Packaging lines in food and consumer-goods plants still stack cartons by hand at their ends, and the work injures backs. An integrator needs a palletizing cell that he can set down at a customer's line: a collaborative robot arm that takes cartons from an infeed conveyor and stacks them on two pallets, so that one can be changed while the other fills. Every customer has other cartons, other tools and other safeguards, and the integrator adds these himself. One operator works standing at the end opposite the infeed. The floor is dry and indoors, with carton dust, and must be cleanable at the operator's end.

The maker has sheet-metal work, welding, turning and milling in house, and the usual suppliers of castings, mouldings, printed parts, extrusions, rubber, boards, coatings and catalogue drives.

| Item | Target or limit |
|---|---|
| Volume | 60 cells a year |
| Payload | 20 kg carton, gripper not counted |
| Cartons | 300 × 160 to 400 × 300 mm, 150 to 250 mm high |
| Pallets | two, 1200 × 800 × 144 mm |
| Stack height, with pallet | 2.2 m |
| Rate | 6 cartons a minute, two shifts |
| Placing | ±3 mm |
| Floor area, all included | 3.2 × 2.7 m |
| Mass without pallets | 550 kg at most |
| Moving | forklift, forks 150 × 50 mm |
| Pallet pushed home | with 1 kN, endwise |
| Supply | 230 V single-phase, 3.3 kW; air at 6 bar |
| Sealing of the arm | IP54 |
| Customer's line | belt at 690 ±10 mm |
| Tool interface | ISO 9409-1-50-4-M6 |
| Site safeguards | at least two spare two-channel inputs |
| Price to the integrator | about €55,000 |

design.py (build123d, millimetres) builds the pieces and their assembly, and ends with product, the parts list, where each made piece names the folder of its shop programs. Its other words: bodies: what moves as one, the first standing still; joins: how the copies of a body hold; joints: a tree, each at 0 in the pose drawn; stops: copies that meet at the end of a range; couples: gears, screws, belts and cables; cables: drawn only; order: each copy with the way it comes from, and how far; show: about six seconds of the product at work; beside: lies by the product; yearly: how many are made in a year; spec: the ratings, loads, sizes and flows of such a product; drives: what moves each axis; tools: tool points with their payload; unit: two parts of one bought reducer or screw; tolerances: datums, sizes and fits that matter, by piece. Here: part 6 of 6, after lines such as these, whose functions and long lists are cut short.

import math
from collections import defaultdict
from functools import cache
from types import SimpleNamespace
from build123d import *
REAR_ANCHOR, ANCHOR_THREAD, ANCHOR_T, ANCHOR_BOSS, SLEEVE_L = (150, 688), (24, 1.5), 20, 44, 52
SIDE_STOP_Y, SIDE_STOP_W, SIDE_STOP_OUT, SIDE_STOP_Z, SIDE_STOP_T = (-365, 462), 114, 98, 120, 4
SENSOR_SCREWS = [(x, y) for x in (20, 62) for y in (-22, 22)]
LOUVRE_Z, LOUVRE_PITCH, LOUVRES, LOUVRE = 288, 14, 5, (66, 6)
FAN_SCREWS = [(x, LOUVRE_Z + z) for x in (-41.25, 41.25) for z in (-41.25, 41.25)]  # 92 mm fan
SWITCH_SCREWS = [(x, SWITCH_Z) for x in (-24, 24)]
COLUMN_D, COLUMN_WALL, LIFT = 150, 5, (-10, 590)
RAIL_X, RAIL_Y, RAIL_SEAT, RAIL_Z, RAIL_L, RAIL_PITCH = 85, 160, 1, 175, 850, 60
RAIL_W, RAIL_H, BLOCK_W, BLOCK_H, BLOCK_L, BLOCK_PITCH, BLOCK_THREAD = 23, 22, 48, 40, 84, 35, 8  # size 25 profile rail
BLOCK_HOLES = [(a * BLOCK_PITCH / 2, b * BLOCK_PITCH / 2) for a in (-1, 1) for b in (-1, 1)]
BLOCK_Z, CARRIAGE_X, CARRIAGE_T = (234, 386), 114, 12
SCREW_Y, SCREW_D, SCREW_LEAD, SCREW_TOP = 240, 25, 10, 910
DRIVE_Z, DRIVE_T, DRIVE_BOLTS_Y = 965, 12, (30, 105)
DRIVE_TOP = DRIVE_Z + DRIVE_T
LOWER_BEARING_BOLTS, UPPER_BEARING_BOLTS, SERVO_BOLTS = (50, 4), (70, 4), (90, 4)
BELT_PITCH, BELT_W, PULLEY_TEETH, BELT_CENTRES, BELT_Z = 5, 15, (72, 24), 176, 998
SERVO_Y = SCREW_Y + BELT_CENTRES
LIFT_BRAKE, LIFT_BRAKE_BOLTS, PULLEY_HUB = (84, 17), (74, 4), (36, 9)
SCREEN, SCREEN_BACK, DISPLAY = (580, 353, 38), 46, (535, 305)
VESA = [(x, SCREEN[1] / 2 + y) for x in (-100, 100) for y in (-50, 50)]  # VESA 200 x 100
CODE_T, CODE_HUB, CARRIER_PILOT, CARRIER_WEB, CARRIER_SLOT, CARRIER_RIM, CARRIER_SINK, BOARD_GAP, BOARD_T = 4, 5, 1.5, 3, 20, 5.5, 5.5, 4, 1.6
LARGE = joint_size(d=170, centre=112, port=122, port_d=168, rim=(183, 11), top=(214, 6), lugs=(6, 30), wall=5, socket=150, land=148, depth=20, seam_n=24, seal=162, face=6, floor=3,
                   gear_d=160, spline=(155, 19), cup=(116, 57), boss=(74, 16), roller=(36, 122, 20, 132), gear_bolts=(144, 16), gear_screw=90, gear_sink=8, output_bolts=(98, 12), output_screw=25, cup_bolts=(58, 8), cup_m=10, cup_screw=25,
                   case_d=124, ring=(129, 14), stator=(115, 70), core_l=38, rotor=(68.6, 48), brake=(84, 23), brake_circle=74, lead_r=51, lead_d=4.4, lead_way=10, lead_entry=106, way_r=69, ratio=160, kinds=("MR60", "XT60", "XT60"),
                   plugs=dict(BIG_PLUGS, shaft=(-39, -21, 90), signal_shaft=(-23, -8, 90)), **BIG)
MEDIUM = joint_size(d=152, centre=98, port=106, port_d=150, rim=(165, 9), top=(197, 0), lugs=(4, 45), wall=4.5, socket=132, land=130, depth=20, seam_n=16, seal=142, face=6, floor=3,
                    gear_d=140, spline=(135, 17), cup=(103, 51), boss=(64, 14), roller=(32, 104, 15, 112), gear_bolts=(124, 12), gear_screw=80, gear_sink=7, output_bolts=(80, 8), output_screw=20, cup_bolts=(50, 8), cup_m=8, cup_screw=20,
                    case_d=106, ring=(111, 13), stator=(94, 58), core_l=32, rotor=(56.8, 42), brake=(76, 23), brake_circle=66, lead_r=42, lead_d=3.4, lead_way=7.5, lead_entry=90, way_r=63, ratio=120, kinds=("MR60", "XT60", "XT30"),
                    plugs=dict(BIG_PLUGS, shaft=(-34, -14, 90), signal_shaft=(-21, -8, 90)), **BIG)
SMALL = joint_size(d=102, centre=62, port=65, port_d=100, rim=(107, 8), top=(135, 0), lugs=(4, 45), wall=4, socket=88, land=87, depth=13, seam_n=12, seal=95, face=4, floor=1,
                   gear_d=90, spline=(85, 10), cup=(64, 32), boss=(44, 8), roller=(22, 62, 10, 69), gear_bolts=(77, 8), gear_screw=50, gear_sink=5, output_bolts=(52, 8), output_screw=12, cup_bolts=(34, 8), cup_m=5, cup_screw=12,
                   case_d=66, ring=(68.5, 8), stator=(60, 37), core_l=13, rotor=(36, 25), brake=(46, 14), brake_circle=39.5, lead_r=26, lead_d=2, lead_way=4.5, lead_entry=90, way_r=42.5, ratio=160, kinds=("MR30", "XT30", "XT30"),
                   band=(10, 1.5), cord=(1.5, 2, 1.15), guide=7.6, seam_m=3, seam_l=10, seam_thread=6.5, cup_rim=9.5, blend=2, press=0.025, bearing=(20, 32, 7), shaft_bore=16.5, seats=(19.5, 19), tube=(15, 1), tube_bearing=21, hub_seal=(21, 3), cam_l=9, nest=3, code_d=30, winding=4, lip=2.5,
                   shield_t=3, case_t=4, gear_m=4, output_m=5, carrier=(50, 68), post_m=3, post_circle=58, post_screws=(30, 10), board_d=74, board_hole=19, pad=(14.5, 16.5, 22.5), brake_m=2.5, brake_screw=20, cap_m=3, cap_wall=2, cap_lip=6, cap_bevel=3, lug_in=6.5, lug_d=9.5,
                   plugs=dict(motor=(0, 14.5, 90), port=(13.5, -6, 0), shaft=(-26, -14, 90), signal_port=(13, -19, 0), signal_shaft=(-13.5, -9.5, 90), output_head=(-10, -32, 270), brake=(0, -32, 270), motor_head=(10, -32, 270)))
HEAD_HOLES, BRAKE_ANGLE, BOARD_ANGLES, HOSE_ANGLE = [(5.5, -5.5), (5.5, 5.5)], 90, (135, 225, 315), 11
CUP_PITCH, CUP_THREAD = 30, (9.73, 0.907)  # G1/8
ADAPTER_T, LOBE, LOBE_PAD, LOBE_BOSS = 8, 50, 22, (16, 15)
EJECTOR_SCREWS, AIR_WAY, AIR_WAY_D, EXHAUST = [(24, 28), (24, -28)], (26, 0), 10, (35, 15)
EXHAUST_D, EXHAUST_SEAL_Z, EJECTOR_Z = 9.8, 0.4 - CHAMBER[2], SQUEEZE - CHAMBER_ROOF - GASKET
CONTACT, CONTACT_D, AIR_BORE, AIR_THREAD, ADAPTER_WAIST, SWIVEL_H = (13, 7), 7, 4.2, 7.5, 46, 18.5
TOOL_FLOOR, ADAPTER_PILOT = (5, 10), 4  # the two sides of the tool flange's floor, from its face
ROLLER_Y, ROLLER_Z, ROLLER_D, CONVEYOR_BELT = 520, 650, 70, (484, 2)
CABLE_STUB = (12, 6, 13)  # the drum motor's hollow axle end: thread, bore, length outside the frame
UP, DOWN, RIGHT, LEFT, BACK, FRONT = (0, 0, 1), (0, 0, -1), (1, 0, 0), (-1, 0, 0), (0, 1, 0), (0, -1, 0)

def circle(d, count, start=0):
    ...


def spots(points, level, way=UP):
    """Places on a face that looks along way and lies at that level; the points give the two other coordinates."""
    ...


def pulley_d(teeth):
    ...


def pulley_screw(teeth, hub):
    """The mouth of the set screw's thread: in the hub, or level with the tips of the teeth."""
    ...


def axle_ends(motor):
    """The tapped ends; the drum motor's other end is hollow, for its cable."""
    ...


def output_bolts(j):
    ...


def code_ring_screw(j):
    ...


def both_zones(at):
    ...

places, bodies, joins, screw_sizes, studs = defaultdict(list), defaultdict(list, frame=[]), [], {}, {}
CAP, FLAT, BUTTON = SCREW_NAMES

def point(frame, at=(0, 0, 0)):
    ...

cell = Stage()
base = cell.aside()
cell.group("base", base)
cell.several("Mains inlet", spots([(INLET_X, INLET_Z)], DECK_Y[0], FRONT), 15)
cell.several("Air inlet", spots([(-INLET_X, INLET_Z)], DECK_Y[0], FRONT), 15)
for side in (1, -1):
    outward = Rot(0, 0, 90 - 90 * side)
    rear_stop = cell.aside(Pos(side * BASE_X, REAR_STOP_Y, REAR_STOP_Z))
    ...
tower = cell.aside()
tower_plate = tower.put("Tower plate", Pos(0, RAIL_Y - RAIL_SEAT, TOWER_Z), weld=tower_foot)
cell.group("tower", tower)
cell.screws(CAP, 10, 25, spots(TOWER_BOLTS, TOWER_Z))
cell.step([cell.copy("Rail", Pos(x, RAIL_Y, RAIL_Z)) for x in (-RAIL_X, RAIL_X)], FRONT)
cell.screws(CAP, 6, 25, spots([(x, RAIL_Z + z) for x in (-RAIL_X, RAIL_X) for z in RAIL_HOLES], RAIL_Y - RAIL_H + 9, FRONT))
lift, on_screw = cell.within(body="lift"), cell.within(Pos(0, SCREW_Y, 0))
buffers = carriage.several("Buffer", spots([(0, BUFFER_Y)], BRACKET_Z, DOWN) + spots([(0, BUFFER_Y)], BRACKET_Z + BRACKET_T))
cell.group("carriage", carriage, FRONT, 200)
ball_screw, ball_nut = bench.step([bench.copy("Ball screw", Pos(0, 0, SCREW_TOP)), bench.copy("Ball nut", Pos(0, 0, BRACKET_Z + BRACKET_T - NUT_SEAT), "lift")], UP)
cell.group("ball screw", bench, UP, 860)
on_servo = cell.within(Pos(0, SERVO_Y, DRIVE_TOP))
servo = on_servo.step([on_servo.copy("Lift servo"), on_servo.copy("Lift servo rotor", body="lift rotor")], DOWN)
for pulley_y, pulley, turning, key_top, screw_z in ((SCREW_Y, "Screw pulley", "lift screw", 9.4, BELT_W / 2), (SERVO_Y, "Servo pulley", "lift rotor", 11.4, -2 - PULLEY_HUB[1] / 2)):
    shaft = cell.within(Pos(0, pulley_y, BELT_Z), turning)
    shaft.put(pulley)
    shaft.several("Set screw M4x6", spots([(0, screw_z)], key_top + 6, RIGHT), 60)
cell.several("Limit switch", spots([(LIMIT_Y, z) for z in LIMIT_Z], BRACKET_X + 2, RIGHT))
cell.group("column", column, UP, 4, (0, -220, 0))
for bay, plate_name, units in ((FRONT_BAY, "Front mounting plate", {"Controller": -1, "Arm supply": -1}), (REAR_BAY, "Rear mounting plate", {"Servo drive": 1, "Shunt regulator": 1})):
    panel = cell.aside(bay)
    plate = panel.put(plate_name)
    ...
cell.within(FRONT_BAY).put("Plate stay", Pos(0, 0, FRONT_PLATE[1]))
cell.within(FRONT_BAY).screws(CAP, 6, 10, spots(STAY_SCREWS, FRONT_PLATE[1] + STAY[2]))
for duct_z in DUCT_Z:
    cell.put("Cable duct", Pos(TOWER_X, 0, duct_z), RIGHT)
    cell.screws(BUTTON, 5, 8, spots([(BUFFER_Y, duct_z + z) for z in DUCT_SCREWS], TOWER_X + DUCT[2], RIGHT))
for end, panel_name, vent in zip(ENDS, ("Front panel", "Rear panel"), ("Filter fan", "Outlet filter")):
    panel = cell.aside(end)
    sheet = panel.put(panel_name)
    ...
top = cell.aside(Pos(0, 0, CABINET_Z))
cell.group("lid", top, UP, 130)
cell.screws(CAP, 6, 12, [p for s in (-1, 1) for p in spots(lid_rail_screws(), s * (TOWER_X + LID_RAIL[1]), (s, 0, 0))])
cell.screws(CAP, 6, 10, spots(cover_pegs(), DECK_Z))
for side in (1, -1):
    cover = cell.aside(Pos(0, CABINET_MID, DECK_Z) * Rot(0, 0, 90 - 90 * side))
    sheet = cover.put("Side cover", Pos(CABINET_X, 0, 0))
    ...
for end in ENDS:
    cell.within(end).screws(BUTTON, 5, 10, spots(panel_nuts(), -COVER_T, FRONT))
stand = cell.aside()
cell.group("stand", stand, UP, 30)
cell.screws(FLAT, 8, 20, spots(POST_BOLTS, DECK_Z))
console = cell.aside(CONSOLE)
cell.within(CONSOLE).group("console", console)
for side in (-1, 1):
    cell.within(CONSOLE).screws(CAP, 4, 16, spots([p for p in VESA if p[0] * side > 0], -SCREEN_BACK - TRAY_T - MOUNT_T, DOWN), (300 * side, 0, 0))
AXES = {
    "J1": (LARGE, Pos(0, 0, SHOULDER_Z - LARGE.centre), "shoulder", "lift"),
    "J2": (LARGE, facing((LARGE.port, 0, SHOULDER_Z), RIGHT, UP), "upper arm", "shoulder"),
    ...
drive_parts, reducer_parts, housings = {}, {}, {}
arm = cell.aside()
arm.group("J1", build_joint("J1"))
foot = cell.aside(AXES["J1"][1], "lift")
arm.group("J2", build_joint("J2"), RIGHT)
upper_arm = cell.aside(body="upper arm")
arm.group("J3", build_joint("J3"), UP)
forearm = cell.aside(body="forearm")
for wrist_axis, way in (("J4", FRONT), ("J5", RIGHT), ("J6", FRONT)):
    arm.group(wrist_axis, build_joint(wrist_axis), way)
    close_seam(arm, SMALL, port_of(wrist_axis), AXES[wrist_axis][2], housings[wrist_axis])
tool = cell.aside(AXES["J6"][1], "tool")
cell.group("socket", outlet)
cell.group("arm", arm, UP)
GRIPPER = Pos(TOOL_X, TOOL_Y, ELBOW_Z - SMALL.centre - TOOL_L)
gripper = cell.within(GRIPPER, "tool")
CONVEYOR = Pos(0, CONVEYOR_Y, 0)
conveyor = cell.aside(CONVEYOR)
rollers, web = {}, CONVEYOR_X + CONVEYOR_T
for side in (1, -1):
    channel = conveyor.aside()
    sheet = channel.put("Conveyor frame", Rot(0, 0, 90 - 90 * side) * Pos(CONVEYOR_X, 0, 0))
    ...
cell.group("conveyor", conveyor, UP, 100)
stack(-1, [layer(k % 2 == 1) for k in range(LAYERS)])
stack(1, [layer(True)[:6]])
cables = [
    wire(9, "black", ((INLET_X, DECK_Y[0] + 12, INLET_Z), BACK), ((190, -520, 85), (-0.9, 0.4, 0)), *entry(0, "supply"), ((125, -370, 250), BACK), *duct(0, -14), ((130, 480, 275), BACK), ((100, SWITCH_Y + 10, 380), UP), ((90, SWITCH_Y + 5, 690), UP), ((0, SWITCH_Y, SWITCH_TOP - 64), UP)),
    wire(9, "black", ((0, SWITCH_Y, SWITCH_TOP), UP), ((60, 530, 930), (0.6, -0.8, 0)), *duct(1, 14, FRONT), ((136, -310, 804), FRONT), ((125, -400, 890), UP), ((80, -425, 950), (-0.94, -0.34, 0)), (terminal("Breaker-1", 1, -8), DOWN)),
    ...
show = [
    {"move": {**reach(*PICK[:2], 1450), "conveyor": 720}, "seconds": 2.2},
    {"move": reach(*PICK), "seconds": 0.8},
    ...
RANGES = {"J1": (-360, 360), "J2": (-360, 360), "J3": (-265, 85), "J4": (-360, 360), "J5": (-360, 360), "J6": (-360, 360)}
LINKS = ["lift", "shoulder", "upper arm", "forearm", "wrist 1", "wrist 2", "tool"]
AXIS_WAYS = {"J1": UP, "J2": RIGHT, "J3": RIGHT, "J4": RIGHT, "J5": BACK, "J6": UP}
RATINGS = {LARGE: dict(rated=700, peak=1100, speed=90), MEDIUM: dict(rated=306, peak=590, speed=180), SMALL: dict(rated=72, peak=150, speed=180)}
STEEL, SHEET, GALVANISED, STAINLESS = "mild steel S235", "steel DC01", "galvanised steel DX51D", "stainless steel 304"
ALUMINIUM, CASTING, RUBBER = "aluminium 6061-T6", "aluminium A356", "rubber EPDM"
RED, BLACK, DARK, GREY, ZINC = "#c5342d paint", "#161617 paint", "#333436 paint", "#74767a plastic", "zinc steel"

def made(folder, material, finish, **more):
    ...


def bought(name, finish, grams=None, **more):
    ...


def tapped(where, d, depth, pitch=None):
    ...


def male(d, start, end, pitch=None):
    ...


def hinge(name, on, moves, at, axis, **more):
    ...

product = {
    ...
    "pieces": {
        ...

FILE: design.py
        "Anchor sleeve": bought("hollow levelling screw M24 x 1.5 x 52 for an M12 anchor", "blackened steel", 120, threads=male(ANCHOR_THREAD[0], SLEEVE_L, 0, ANCHOR_THREAD[1])),
        "Mains inlet": bought("round mains connector M20, 230 V 16 A, with cap", "nickel", 70, threads=male(20, 0, -12, 1.5)),
        "Air inlet": bought("bulkhead air coupling M20 for 10 mm tube, with cap", "nickel", 70, threads=male(20, 0, -12, 1.5)),
        "Rear stop plate": made("rear_stop_plate", STEEL, BLACK),
        "Rear stop": made("rear_stop", STEEL, BLACK),
        "Rear stop plug": bought("tube plug 120 x 40", "black plastic", 22, material="HDPE"),
        "Side stop": made("side_stop", STEEL, BLACK),
        "Pallet guide": made("pallet_guide", STEEL, BLACK),
        "Sensor grommet": bought("cable grommet for a 12 mm hole", "black rubber", 1, material=RUBBER),
        "Pallet sensor": bought("diffuse photoelectric sensor 24 V with background suppression, on its bracket", "black plastic", 120, threads=tapped(spots(SENSOR_SCREWS, SIDE_STOP_Z - SIDE_STOP_T), 4, 10)),
        "Tower foot": made("tower_foot", STEEL, DARK),
        "Tower plate": made("tower_plate", STEEL, DARK),
        "Tower rib": made("tower_rib", STEEL, DARK),
        "Rail": bought("linear guide rail size 25 x 850", "steel", 2730),
        "Rail block": bought("linear guide block size 25", "steel", 510, threads=tapped(spots(BLOCK_HOLES, -BLOCK_H, FRONT), 6, BLOCK_THREAD)),
        "Floating bearing unit": bought("flanged housing of a floating screw support, bore 32", "blackened steel", 220),
        "Floating bearing outer ring": bought("ball bearing 6002-2RS, 15 x 32 x 9", "steel", 20),
        "Floating bearing ring": bought("ball bearing 6002-2RS, 15 x 32 x 9", "steel", 10),
        "Circlip": bought("circlip DIN 471 15 x 1", "blackened steel", 0.7, material="spring steel", flexible=True),
        "Carriage plate": made("carriage_plate", STEEL, DARK),
        "Shelf": made("shelf", STEEL, DARK),
        "Shelf gusset": made("shelf_gusset", STEEL, DARK),
        "Nut bracket": made("nut_bracket", STEEL, DARK),
        "Buffer": bought("polyurethane buffer 25 x 20, M6, 92 Shore A, 3 kN at 5 mm", "black rubber", 20, threads=male(6, 0, -9)),
        "Shelf seal": bought("split five-way cable entry with strain relief for a 60 mm hole", "black rubber", 50, material=RUBBER),
        "Ball screw": bought("ball screw 25 x 10 with nut and machined ends", "steel", 2850, threads=male(20, DRIVE_TOP - SCREW_TOP, DRIVE_Z - SCREW_TOP, 1)),
        "Ball nut": bought("ball screw 25 x 10 with nut and machined ends", "steel", 520),
        "Fixed bearing unit": bought("flanged angular-contact bearing unit, bore 20", "blackened steel", 950, threads=tapped(spots(circle(*UPPER_BEARING_BOLTS, 45), DRIVE_Z - SCREW_TOP), 6, 15)),
        "Fixed bearing ring": bought("flanged angular-contact bearing unit, bore 20", "steel", 170),
        "Lock nut": bought("self-locking bearing nut M20 x 1", "blackened steel", 38, threads=tapped(spots([(0, 0)], 11), 20, 11, 1)),
        "Drive plate": made("drive_plate", STEEL, DARK),
        "Jack lug": made("jack_lug", STEEL, DARK),
        "Servo slide": made("servo_slide", STEEL, ZINC),
        "Lift brake": bought("spring-applied holding brake 24 V 12 W, 5 Nm, bore 15 with keyway", "blackened steel", 520),
        "Lift brake disc": bought("spring-applied holding brake 24 V 12 W, 5 Nm, bore 15 with keyway", "steel", 100),
        "Lift servo": bought("AC servo motor 230 V 750 W, 2.4 Nm, with brake and absolute encoder", "black paint", 3000, threads=tapped(spots(circle(*SERVO_BOLTS, 45), 0), 6, 14)),
        "Lift servo rotor": bought("AC servo motor 230 V 750 W, 2.4 Nm, with brake and absolute encoder", "steel", 700),
        "Washer M6": bought("ISO7089 M6", ZINC),
        "Screw pulley": bought("timing pulley HTD 5M, 72 teeth, bore 15", "aluminium", 480, threads=tapped(pulley_screw(PULLEY_TEETH[0], None), 4, (pulley_d(PULLEY_TEETH[0]) - 15) / 2 - 2)),
        "Set screw M4x6": bought("ISO4026 M4x6", "blackened steel"),
        "Servo pulley": bought("timing pulley HTD 5M with hub, 24 teeth, bore 19", "aluminium", 60, threads=tapped(pulley_screw(PULLEY_TEETH[1], PULLEY_HUB), 4, (PULLEY_HUB[0] - 19) / 2 - 2)),
        "Lift belt": bought("toothed belt HTD 600-5M-15", "black rubber", 35, material="rubber CR"),
        "Limit switch": bought("inductive limit switch M12, 24 V, 4 mm range", "nickel", 30, threads=male(12, 27, 0, 1)),
        "Column": made("column", STAINLESS, "stainless steel"),
        "Column foot": made("column_foot", STAINLESS, "stainless steel"),
        "Column ring": made("column_ring", STAINLESS, "stainless steel"),
        "Cable duct": bought("steel cable trunking 20 x 50 x 560 with lid and end grommets", ZINC, 600, material=GALVANISED),
        "Front mounting plate": made("front_mounting_plate", STEEL, ZINC),
        "Edge strip": bought("edge protection strip for 5 mm sheet", "black rubber", 14, material=RUBBER),
        "Cable clamp": bought("five-way strain relief clamp", "black plastic", 25),
        "Controller": bought("robot motion controller 24 V 40 W, CAN port terminated with 120 ohm", "#3a3d42 paint", 2400),
        "Arm supply": bought("power supply 230 V to 48 V, 3000 W, with remote on/off, soft start, built-in fans and over-temperature trip", "aluminium", 4000),
        "DIN rail": bought("top-hat rail 35 x 7.5 x 270", ZINC, 90),
        "Breaker": bought("circuit breaker with earth-leakage trip, 230 V 16 A 30 mA", "white plastic", 220),
        "Contactor": bought("safety contactor with mirror contact, two poles, 60 V DC 63 A, coil 24 V", "#8c8f94 plastic", 480),
        "Safety relay": bought("safety relay 24 V with four two-channel inputs, four contacts and feedback loop", "yellow plastic", 300),
        "Logic supply": bought("power supply 230 V to 24 V, 480 W", "aluminium", 830),
        "DC breaker": bought("DC circuit breaker 60 V 32 A, curve C", "white plastic", 120),
        "Terminal strip": bought("two-tier terminal strip, 40 ways, with fuses and earth terminals", "#9a9c9f plastic", 260),
        "Fieldbus coupler": bought("fieldbus coupler with 16 inputs and 16 outputs, 24 V", "#d5d6d2 plastic", 320),
        "Rear mounting plate": made("rear_mounting_plate", STEEL, ZINC),
        "Plate stay": made("plate_stay", STEEL, ZINC),
        "Servo drive": bought("servo drive 230 V 750 W with safe torque off", "#2f3236 plastic", 1300),
        "Shunt regulator": bought("braking shunt regulator 48 V 300 W", "aluminium", 1100),
        "Air service unit": bought("air filter regulator with lockable shut-off valve and rear ports, 6 bar", "#b9bcc0 paint", 800),
        "Front panel": made("front_panel", SHEET, RED),
        "Clinch nut M5": bought("CLINCH M5", ZINC),
        "Filter fan": bought("filter fan 92 mm, 24 V 5 W", "black plastic", 190, threads=tapped(spots([(x, z - LOUVRE_Z) for x, z in FAN_SCREWS], 0, DOWN), 4, 10)),
        "Rear panel": made("rear_panel", SHEET, RED),
        "Outlet filter": bought("outlet filter 92 mm", "black plastic", 40, threads=tapped(spots([(x, z - LOUVRE_Z) for x, z in FAN_SCREWS], 0, DOWN), 4, 10)),
        "Main switch": bought("rotary main switch, 2 poles, 230 V 25 A", "red plastic", 180, threads=tapped(spots([(x, 0) for x, _ in SWITCH_SCREWS], 0), 4, 10)),
        "Switch handle": bought("padlockable handle for a main switch", "red plastic", 35),
        "Lid": made("lid", SHEET, RED),
        "Right lid rail": made("right_lid_rail", SHEET, RED),
        "Left lid rail": made("left_lid_rail", SHEET, RED),
        "Wiper": made("wiper", "felt", "black felt"),
        "Side cover": made("side_cover", SHEET, RED),
        "Cleat": made("cleat", SHEET, RED),
        "Post foot": made("post_foot", STEEL, BLACK),
        "Post": made("post", STEEL, BLACK),
        "Post gusset": made("post_gusset", STEEL, BLACK),
        "Post neck": made("post_neck", STEEL, BLACK),
        "Screen mount": made("screen_mount", STEEL, BLACK),
        "Tray": made("tray", STEEL, BLACK),
        "Button bar": made("button_bar", STEEL, BLACK),
        "Push button": bought("push button 22 mm, 24 V", "#c9cacc plastic", 30, threads=male(22, 0, -14, 1)),
        "Emergency stop": bought("emergency stop button 22 mm, two channels, 24 V", "#e0303a plastic", 55, threads=male(22, 0, -14, 1)),
        "Button nut": bought("panel nut M22 x 1", "nickel", 6, threads=tapped(spots([(0, 0)], 5), 22, 5, 1)),
        "Screen": bought("24 inch panel PC with touchscreen, 24 V 60 W", "#4c4e51 plastic", 7500, threads=tapped(spots(VESA, -SCREEN_BACK, DOWN), 4, 12)),
        "Shoulder motor case": made("shoulder_motor_case", ALUMINIUM, "aluminium"),
        "Dowel 4x10": bought("ISO2338 4x10", "steel"),
        "Large wave spring": bought("wave spring washer for a 47 mm bearing, free height 2.5", "steel", 3),
        "Large bearing outer ring": bought("ball bearing 6807-2RS, 35 x 47 x 7", "steel", 17),
        "Large bearing inner ring": bought("ball bearing 6807-2RS, 35 x 47 x 7", "steel", 10),
        "Shoulder stator": bought("frameless servo motor 115 x 38, 48 V 1500 W, 5.9 Nm at 35 A", "copper", 1650),
        "Shoulder rotor shaft": made("shoulder_rotor_shaft", "steel C45", "steel"),
        "Shoulder rotor": bought("frameless servo motor 115 x 38, 48 V 1500 W, 5.9 Nm at 35 A", "nickel", 520),
        "Shoulder front shield": made("shoulder_front_shield", ALUMINIUM, "aluminium"),
        "Shoulder brake": bought("spring-applied hollow brake 48 V 18 W, 7 Nm", "blackened steel", 700),
        "Shoulder brake disc": bought("spring-applied hollow brake 48 V 18 W, 7 Nm", "steel", 90),
        "Shoulder housing": made("shoulder_housing", CASTING, RED),
        "Shoulder circular spline": bought("hollow strain wave reducer, component set size 45, 160:1", "steel", 1030),
        "Shoulder flexspline": bought("hollow strain wave reducer, component set size 45, 160:1", "steel", 600, threads=tapped(spots(circle(*LARGE.cup_bolts), LARGE.cup_z - 1, DOWN), LARGE.cup_m, LARGE.boss[1] + 1)),
        "Shoulder wave generator": bought("hollow strain wave reducer, component set size 45, 160:1", "steel", 770),
        "Shoulder gear case": made("shoulder_gear_case", ALUMINIUM, "aluminium"),
        "Shoulder output bearing outer ring": bought("crossed-roller output bearing for strain wave reducers, 36 x 160 x 20, static rating 51 kN", "steel", 1150),
        "Shoulder output bearing inner ring": bought("crossed-roller output bearing for strain wave reducers, 36 x 160 x 20, static rating 51 kN", "steel", 1500, threads=tapped(spots(output_bolts(LARGE), LARGE.face, DOWN), LARGE.output_m, LARGE.roller[2])),
        "Shoulder output flange": made("shoulder_output_flange", ALUMINIUM, "grey anodised aluminium"),
        "Shoulder output tube": made("shoulder_output_tube", "steel C45", "steel"),
        "Shoulder lip seal": bought("rotary lip seal 150 x 162 x 5", "black rubber", material="rubber NBR"),
        "Shoulder O-ring": bought("ORING 144x2", "black rubber"),
        "Large motor code ring": bought("magnetic encoder ring 33 x 50, 17 bit", "blackened steel", 25),
        "Large hub seal": bought("rotary lip seal 25 x 35 x 4", "black rubber", material="rubber NBR"),
        "Large union holder": made("large_union_holder", "PA12", "black plastic"),
        "Air union": bought("rotary push-in elbow for 6 mm tube, 10 bar", "nickel", 12),
        "Large encoder carrier": made("large_encoder_carrier", ALUMINIUM, "aluminium"),
        "Large tube bearing outer ring": bought("flanged ball bearing F6705-ZZ, 25 x 32 x 4", "steel", 4.5),
        "Large tube bearing inner ring": bought("flanged ball bearing F6705-ZZ, 25 x 32 x 4", "steel", 3),
        "Large cable tie": bought("cable tie 2.5 x 100", "white plastic", material="PA6"),
        "Motor read head": bought("magnetic encoder read head 3.3 V, motor side", "black plastic", 3, threads=tapped(spots(HEAD_HOLES, CODE_T), 2.5, CODE_T)),
        "Output read head": bought("absolute magnetic encoder read head 3.3 V, output side", "black plastic", 3),
        "Large output code ring": bought("absolute magnetic encoder ring 25 x 50 with set-screw hub, 20 bit", "blackened steel", 50, threads=tapped(code_ring_screw(LARGE), 3, 5)),
        "Set screw M3x5": bought("ISO4026 M3x5", "blackened steel"),
        "Large heat pad": bought("self-adhesive thermal gap pad 42 x 9 x 4.5, 6 W/mK", "#8fa3b8 rubber", material="silicone"),
        "Spacer M4": bought("spacer 4.3 x 8 x 4", "brass", material="brass C360"),
        "Shoulder drive board": made("shoulder_drive_board", "FR4", "green plastic"),
        "Plug pair MR60": bought("keyed connector MR60PW, board socket and lead plug, three poles, 35 A, 60 A peak", "yellow plastic", 12),
        "Plug pair XT60": bought("keyed connector XT60PW, board socket and lead plug, two poles, 35 A, 60 A peak", "yellow plastic", 8),
        "Shoulder band": bought("flat EPDM rubber band 160 x 14 x 1.5", "#6e7074 rubber", material=RUBBER),
        "Upper arm tube": made("upper_arm_tube", ALUMINIUM, RED),
        "Shoulder fitting": made("shoulder_fitting", ALUMINIUM, RED),
        "Dowel 4x8": bought("ISO2338 4x8", "steel"),
        "Elbow fitting": made("elbow_fitting", ALUMINIUM, RED),
        "Elbow O-ring": bought("ORING 126x2", "black rubber"),
        "Elbow motor case": made("elbow_motor_case", ALUMINIUM, "aluminium"),
        "Elbow stator": bought("frameless servo motor 94 x 32, 48 V 1300 W, 3.4 Nm at 30 A", "copper", 900),
        "Elbow rotor shaft": made("elbow_rotor_shaft", "steel C45", "steel"),
        "Elbow rotor": bought("frameless servo motor 94 x 32, 48 V 1300 W, 3.4 Nm at 30 A", "nickel", 290),
        "Elbow front shield": made("elbow_front_shield", ALUMINIUM, "aluminium"),
        "Elbow brake": bought("spring-applied hollow brake 48 V 14 W, 4 Nm", "blackened steel", 540),
        "Elbow brake disc": bought("spring-applied hollow brake 48 V 14 W, 4 Nm", "steel", 75),
        "Elbow housing": made("elbow_housing", CASTING, RED),
        "Elbow circular spline": bought("hollow strain wave reducer, component set size 40, 120:1", "steel", 760),
        "Elbow flexspline": bought("hollow strain wave reducer, component set size 40, 120:1", "steel", 420, threads=tapped(spots(circle(*MEDIUM.cup_bolts), MEDIUM.cup_z - 1, DOWN), MEDIUM.cup_m, MEDIUM.boss[1] + 1)),
        "Elbow wave generator": bought("hollow strain wave reducer, component set size 40, 120:1", "steel", 570),
        "Elbow gear case": made("elbow_gear_case", ALUMINIUM, "aluminium"),
        "Elbow output bearing outer ring": bought("crossed-roller output bearing for strain wave reducers, 32 x 140 x 15, static rating 32 kN", "steel", 680),
        "Elbow output bearing inner ring": bought("crossed-roller output bearing for strain wave reducers, 32 x 140 x 15, static rating 32 kN", "steel", 850, threads=tapped(spots(output_bolts(MEDIUM), MEDIUM.face, DOWN), MEDIUM.output_m, MEDIUM.roller[2])),
        "Elbow output flange": made("elbow_output_flange", ALUMINIUM, "grey anodised aluminium"),
        "Elbow output tube": made("elbow_output_tube", "steel C45", "steel"),
        "Elbow lip seal": bought("rotary lip seal 132 x 142 x 5", "black rubber", material="rubber NBR"),
        "Elbow union holder": made("elbow_union_holder", "PA12", "black plastic"),
        "Elbow drive board": made("elbow_drive_board", "FR4", "green plastic"),
        "Plug pair XT30": bought("keyed connector XT30PW, board socket and lead plug, two poles, 15 A, 30 A peak", "yellow plastic", 3),
        "Elbow band": bought("flat EPDM rubber band 143 x 14 x 1.5", "#6e7074 rubber", material=RUBBER),
        "Forearm tube": made("forearm_tube", ALUMINIUM, RED),
        "Elbow": made("elbow", CASTING, RED),
        "Wrist fitting": made("wrist_fitting", ALUMINIUM, RED),
        "Wrist O-ring": bought("ORING 84x1.5", "black rubber"),
        "Wrist motor case": made("wrist_motor_case", ALUMINIUM, "aluminium"),
        "Small wave spring": bought("wave spring washer for a 32 mm bearing, free height 2.5", "steel", 1),
        "Small bearing outer ring": bought("BEARING 6804", "steel"),
        "Small bearing inner ring": bought("BEARING 6804", "steel"),
        "Wrist stator": bought("frameless servo motor 60 x 13, 48 V 300 W, 0.6 Nm at 7 A", "copper", 190),
        "Wrist rotor shaft": made("wrist_rotor_shaft", "steel C45", "steel"),
        "Wrist rotor": bought("frameless servo motor 60 x 13, 48 V 300 W, 0.6 Nm at 7 A", "nickel", 55),
        "Wrist front shield": made("wrist_front_shield", ALUMINIUM, "aluminium"),
        "Wrist brake": bought("spring-applied hollow brake 48 V 6 W, 0.8 Nm", "blackened steel", 115),
        "Wrist brake disc": bought("spring-applied hollow brake 48 V 6 W, 0.8 Nm", "steel", 17),
        "Wrist housing": made("wrist_housing", CASTING, RED),
        "Wrist circular spline": bought("hollow strain wave reducer, component set size 25, 160:1", "steel", 190),
        "Wrist flexspline": bought("hollow strain wave reducer, component set size 25, 160:1", "steel", 100, threads=tapped(spots(circle(*SMALL.cup_bolts), SMALL.cup_z - 1, DOWN), SMALL.cup_m, SMALL.boss[1] + 1)),
        "Wrist wave generator": bought("hollow strain wave reducer, component set size 25, 160:1", "steel", 150),
        "Wrist gear case": made("wrist_gear_case", ALUMINIUM, "aluminium"),
        "Wrist output bearing outer ring": bought("crossed-roller output bearing for strain wave reducers, 22 x 90 x 10, static rating 14 kN", "steel", 210),
        "Wrist output bearing inner ring": bought("crossed-roller output bearing for strain wave reducers, 22 x 90 x 10, static rating 14 kN", "steel", 190, threads=tapped(spots(output_bolts(SMALL), SMALL.face, DOWN), SMALL.output_m, SMALL.roller[2])),
        "Wrist output flange": made("wrist_output_flange", ALUMINIUM, "grey anodised aluminium"),
        "Wrist output tube": made("wrist_output_tube", "steel C45", "steel"),
        "Wrist lip seal": bought("rotary lip seal 88 x 95 x 3", "black rubber", material="rubber NBR"),
        "Small motor code ring": bought("magnetic encoder ring 19 x 30, 17 bit", "blackened steel", 9),
        "Small hub seal": bought("rotary lip seal 15 x 21 x 3", "black rubber", material="rubber NBR"),
        "Small union holder": made("small_union_holder", "PA12", "black plastic"),
        "Small encoder carrier": made("small_encoder_carrier", ALUMINIUM, "aluminium"),
        "Small tube bearing outer ring": bought("flanged ball bearing F6702-ZZ, 15 x 21 x 4", "steel", 2.2),
        "Small tube bearing inner ring": bought("flanged ball bearing F6702-ZZ, 15 x 21 x 4", "steel", 1.4),
        "Small cable tie": bought("cable tie 2.5 x 80", "white plastic", material="PA6"),
        "Small output code ring": bought("absolute magnetic encoder ring 15 x 30 with set-screw hub, 20 bit", "blackened steel", 20, threads=tapped(code_ring_screw(SMALL), 3, 5)),
        "Small heat pad": bought("self-adhesive thermal gap pad 29 x 6 x 4.5, 6 W/mK", "#8fa3b8 rubber", material="silicone"),
        "Spacer M3": bought("spacer 3.2 x 6 x 4", "brass", material="brass C360"),
        "Wrist drive board": made("wrist_drive_board", "FR4", "green plastic"),
        "Plug pair MR30": bought("keyed connector MR30PW, board socket and lead plug, three poles, 15 A, 30 A peak", "yellow plastic", 4),
        "Wrist band": bought("flat EPDM rubber band 94 x 10 x 1.5", "#6e7074 rubber", material=RUBBER),
        "Tool flange": made("tool_flange", ALUMINIUM, "black anodised aluminium"),
        "Tool connector": bought("M8 tool connector, 8 poles, with 120 ohm CAN terminating cap", "white plastic", 8, threads=male(8, 0, -11, 1)),
        "Tool contact": bought("press-in spring contact block 7 mm, four poles, 2 A, with lead and plug", "black plastic", 2),
        "Shoulder cap gasket": made("shoulder_cap_gasket", RUBBER, "#3c3d40 rubber"),
        "Shoulder cap": made("shoulder_cap", "PA12", GREY),
        "Elbow cap gasket": made("elbow_cap_gasket", RUBBER, "#3c3d40 rubber"),
        "Elbow cap": made("elbow_cap", "PA12", GREY),
        "Wrist cap gasket": made("wrist_cap_gasket", RUBBER, "#3c3d40 rubber"),
        "Wrist cap": made("wrist_cap", "PA12", GREY),
        "Column head": made("column_head", STEEL, "#55575a paint"),
        "Dowel 6x24": bought("ISO2338 6x24", "steel"),
        "Arm foot": made("arm_foot", ALUMINIUM, "#6e7074 paint"),
        "Earth lug": bought("ring lug M5 for 6 mm2, with toothed washer", "nickel", 2),
        "Socket plate": made("socket_plate", GALVANISED, ZINC),
        "Base socket": bought("keyed hybrid panel socket M23, two poles of 35 A, earth and five signal poles", "nickel", 60, threads=male(22, 0, -10, 1) + male(23, 3, 13, 1)),
        "Base plug": bought("keyed hybrid angled plug M23, two poles of 35 A, earth and five signal poles", "nickel", 90, threads=tapped(spots([(0, 0)], 5, DOWN), 23, 8, 1)),
        "Arm connector": bought("round service connector M20 for brake release, return and CAN, with cap", "nickel", 90, threads=male(20, 0, -12, 1.5)),
        "Dowel 6x12": bought("ISO2338 6x12", "steel"),
        "Adapter": made("adapter", ALUMINIUM, "grey anodised aluminium"),
        "Set screw M5x6": bought("ISO4026 M5x6", "blackened steel"),
        "Air swivel": bought("rotary push-in fitting M5 for 6 mm tube, 10 bar", "nickel", 10, threads=male(5, 0, -4)),
        "Contact socket": bought("press-in feed-through contact target 7 mm, four poles, 2 A", "black plastic", 2),
        "Chamber": made("chamber", ALUMINIUM, "#35373a paint"),
        "Ejector gasket": made("ejector_gasket", RUBBER, "black rubber"),
        "Ejector": bought("compact vacuum ejector, 4 to 6 bar, 55 l/min of air, with 24 V valves and vacuum switch on CAN bus", "#9a9c9f plastic", 110, threads=tapped(spots(EJECTOR_SCREWS, EJECTOR_Z), 3, 9)),
        "Port seal": bought("rubber sealing sleeve 4 x 9 x 4.5", "black rubber", material="rubber NBR"),
        "Exhaust seal": bought("flat rubber washer 10 x 16 x 1.5", "black rubber", material=RUBBER),
        "Chamber gasket": made("chamber_gasket", RUBBER, "black rubber"),
        "Cup plate": made("cup_plate", ALUMINIUM, "#35373a paint"),
        "Suction cup": bought("bellows suction cup 25 mm, G1/8, with check valve", "#d0121a rubber", 7, threads=male(CUP_THREAD[0], 5, 0, CUP_THREAD[1])),
        "Cross beam": made("cross_beam", STEEL, BLACK),
        "Saddle": made("saddle", STEEL, BLACK),
        "Leg": made("leg", STEEL, BLACK),
        "Leg foot": made("leg_foot", STEEL, BLACK),

        "Beam plug": bought("tube plug 50 x 50", "#85878a plastic", 10, material="HDPE"),
        "Thin nut M12": bought("ISO4035 M12", ZINC),
        "Conveyor foot": bought("levelling foot M12 x 50, pad 56", ZINC, 130, threads=male(12, 65, 16)),
        "Conveyor frame": made("conveyor_frame", STEEL, DARK),
        "Take-up lug": made("take_up_lug", STEEL, DARK),
        "Slider bed": made("slider_bed", GALVANISED, ZINC),
        "Drum motor axle": bought("crowned drum motor 70 x 492, 24 V 80 W, with gearbox and built-in drive", "steel", 4200, threads=tapped(axle_ends(True), 10, 23) + male(CABLE_STUB[0], -web, -web - CABLE_STUB[2])),
        "Drum motor shell": bought("crowned drum motor 70 x 492, 24 V 80 W, with gearbox and built-in drive", "steel", 2300),
        "Idler roller axle": bought("crowned conveyor roller 70 x 492 on ball bearings", "steel", 1500, threads=tapped(axle_ends(False), 10, 23)),
        "Idler roller shell": bought("crowned conveyor roller 70 x 492 on ball bearings", "steel", 2100),
        "Axle boss": bought("steel spacer 10.5 x 26 x 14", ZINC, 49),
        "Thin nut M8": bought("ISO4035 M8", ZINC),
        "Washer M12": bought("ISO7089 M12", ZINC),
        "Conveyor belt": bought("PVC conveyor belt 484 x 2300, laced", "#3a3b3b rubber", 2600, material="rubber"),
        "Carton sensor": bought("photoelectric sensor 24 V with bracket", "black plastic", 60),
        "Pallet": bought("Euro pallet 1200 x 800", "pine", 22000, material="pine", prop=True),
        "Carton": bought("filled carton 394 x 162 x 229", "#cbb586 paint", 5000, material="card", prop=True),
        **{name: bought(f"{kind} M{m}x{length}", ZINC if kind == BUTTON and m == 10 else "blackened steel") for name, (kind, m, length) in screw_sizes.items()},
    },
    "bodies": dict(bodies),
    "joins": joins,
    "joints": [
        {"name": "lift", "type": "slide", "on": "frame", "moves": "lift", "at": [RAIL_X, RAIL_Y - RAIL_H / 2, sum(BLOCK_Z) / 2], "axis": UP, "range": LIFT},
        hinge("lift screw", "frame", "lift screw", [0, SCREW_Y, SCREW_TOP + 25], UP),
        hinge("lift rotor", "frame", "lift rotor", [0, SERVO_Y, DRIVE_Z - 10], UP),
        *[hinge(axis, on, moves, point(frame, (0, 0, j.face + 8)), AXIS_WAYS[axis], range=RANGES[axis]) for (axis, (j, frame, _, _)), on, moves in zip(AXES.items(), LINKS, LINKS[1:])],
        *[hinge(f"{axis} rotor", link, f"{axis} rotor", point(frame, (0, 0, j.rotor_z)), AXIS_WAYS[axis]) for axis, (j, frame, link, _) in AXES.items()],
        hinge("conveyor", "frame", "drum motor", point(CONVEYOR, (0, -ROLLER_Y, ROLLER_Z)), RIGHT),
        hinge("idler", "frame", "idler roller", point(CONVEYOR, (0, ROLLER_Y, ROLLER_Z)), RIGHT),
    ],
    "stops": [{"joint": "lift", "at": at, "between": [buffer, tower_plate]} for at, buffer in zip(LIFT, buffers)],
    "couples": [
        {"follows": "lift screw", "drive": "lift", "ratio": -360 / SCREW_LEAD, "between": [ball_screw, ball_nut], "unit": True},
        {"follows": "lift rotor", "drive": "lift screw", "between": ["Servo pulley-1", "Screw pulley-1"], "belt": "Lift belt-1"},
        # The flexspline turns against the wave generator; on J1 and J2 it is the housing that moves.
        *[{"follows": f"{axis} rotor", "drive": axis, "ratio": j.ratio if link == LINKS[k + 1] else -j.ratio, "between": reducer_parts[axis], "unit": True} for k, (axis, (j, _, link, _)) in enumerate(AXES.items())],
        {"follows": "idler", "drive": "conveyor", "between": [rollers["Idler roller"][1], rollers["Drum motor"][1]], "belt": "Conveyor belt-1"},
    ],
    "drives": [
        {"joint": "lift", "by": servo, "rated": 3600, "peak": 7000, "speed": 100, "brake": True},
        *[{"joint": axis, "by": drive_parts[axis], **RATINGS[j], "brake": True} for axis, (j, _, _, _) in AXES.items()],
        {"joint": "conveyor", "by": rollers["Drum motor"], "rated": 5, "peak": 10, "speed": 500},
    ],
    "tools": [{"on": "Tool flange-1", "at": point(GRIPPER), "payload_kg": 20}],
    "beside": [f"{load}-{k + 1}" for load in ("Pallet", "Carton") for k in range(len(places[load]))],
    "cables": cables,
    "order": cell.steps,
    "tolerances": {"together": [["Upper arm tube", "Shoulder fitting"], ["Upper arm tube", "Elbow fitting"], ["Forearm tube", "Elbow"], ["Forearm tube", "Wrist fitting"]]},
    "show": show,
    # IP54 is the arm's; the cabinet's covers have no gaskets. The flows are those through tool flange and adapter; the rest of the air runs in hoses and bought units
    "spec": {"grams": 455000, "volts": 230, "watts": 3300, "ip": 54, "mates": [["Tool flange-1", "PCD 50"]],
             "flows": [{"of": "air", "bar": 6, "in": point(GRIPPER, (0, 0, TOOL_FLOOR[1] + SWIVEL_H - 2)), "out": point(GRIPPER, (*port, EJECTOR_Z - ADAPTER_T - 2)), "bore": 2.4} for port in both_zones(AIR_WAY)]},
}
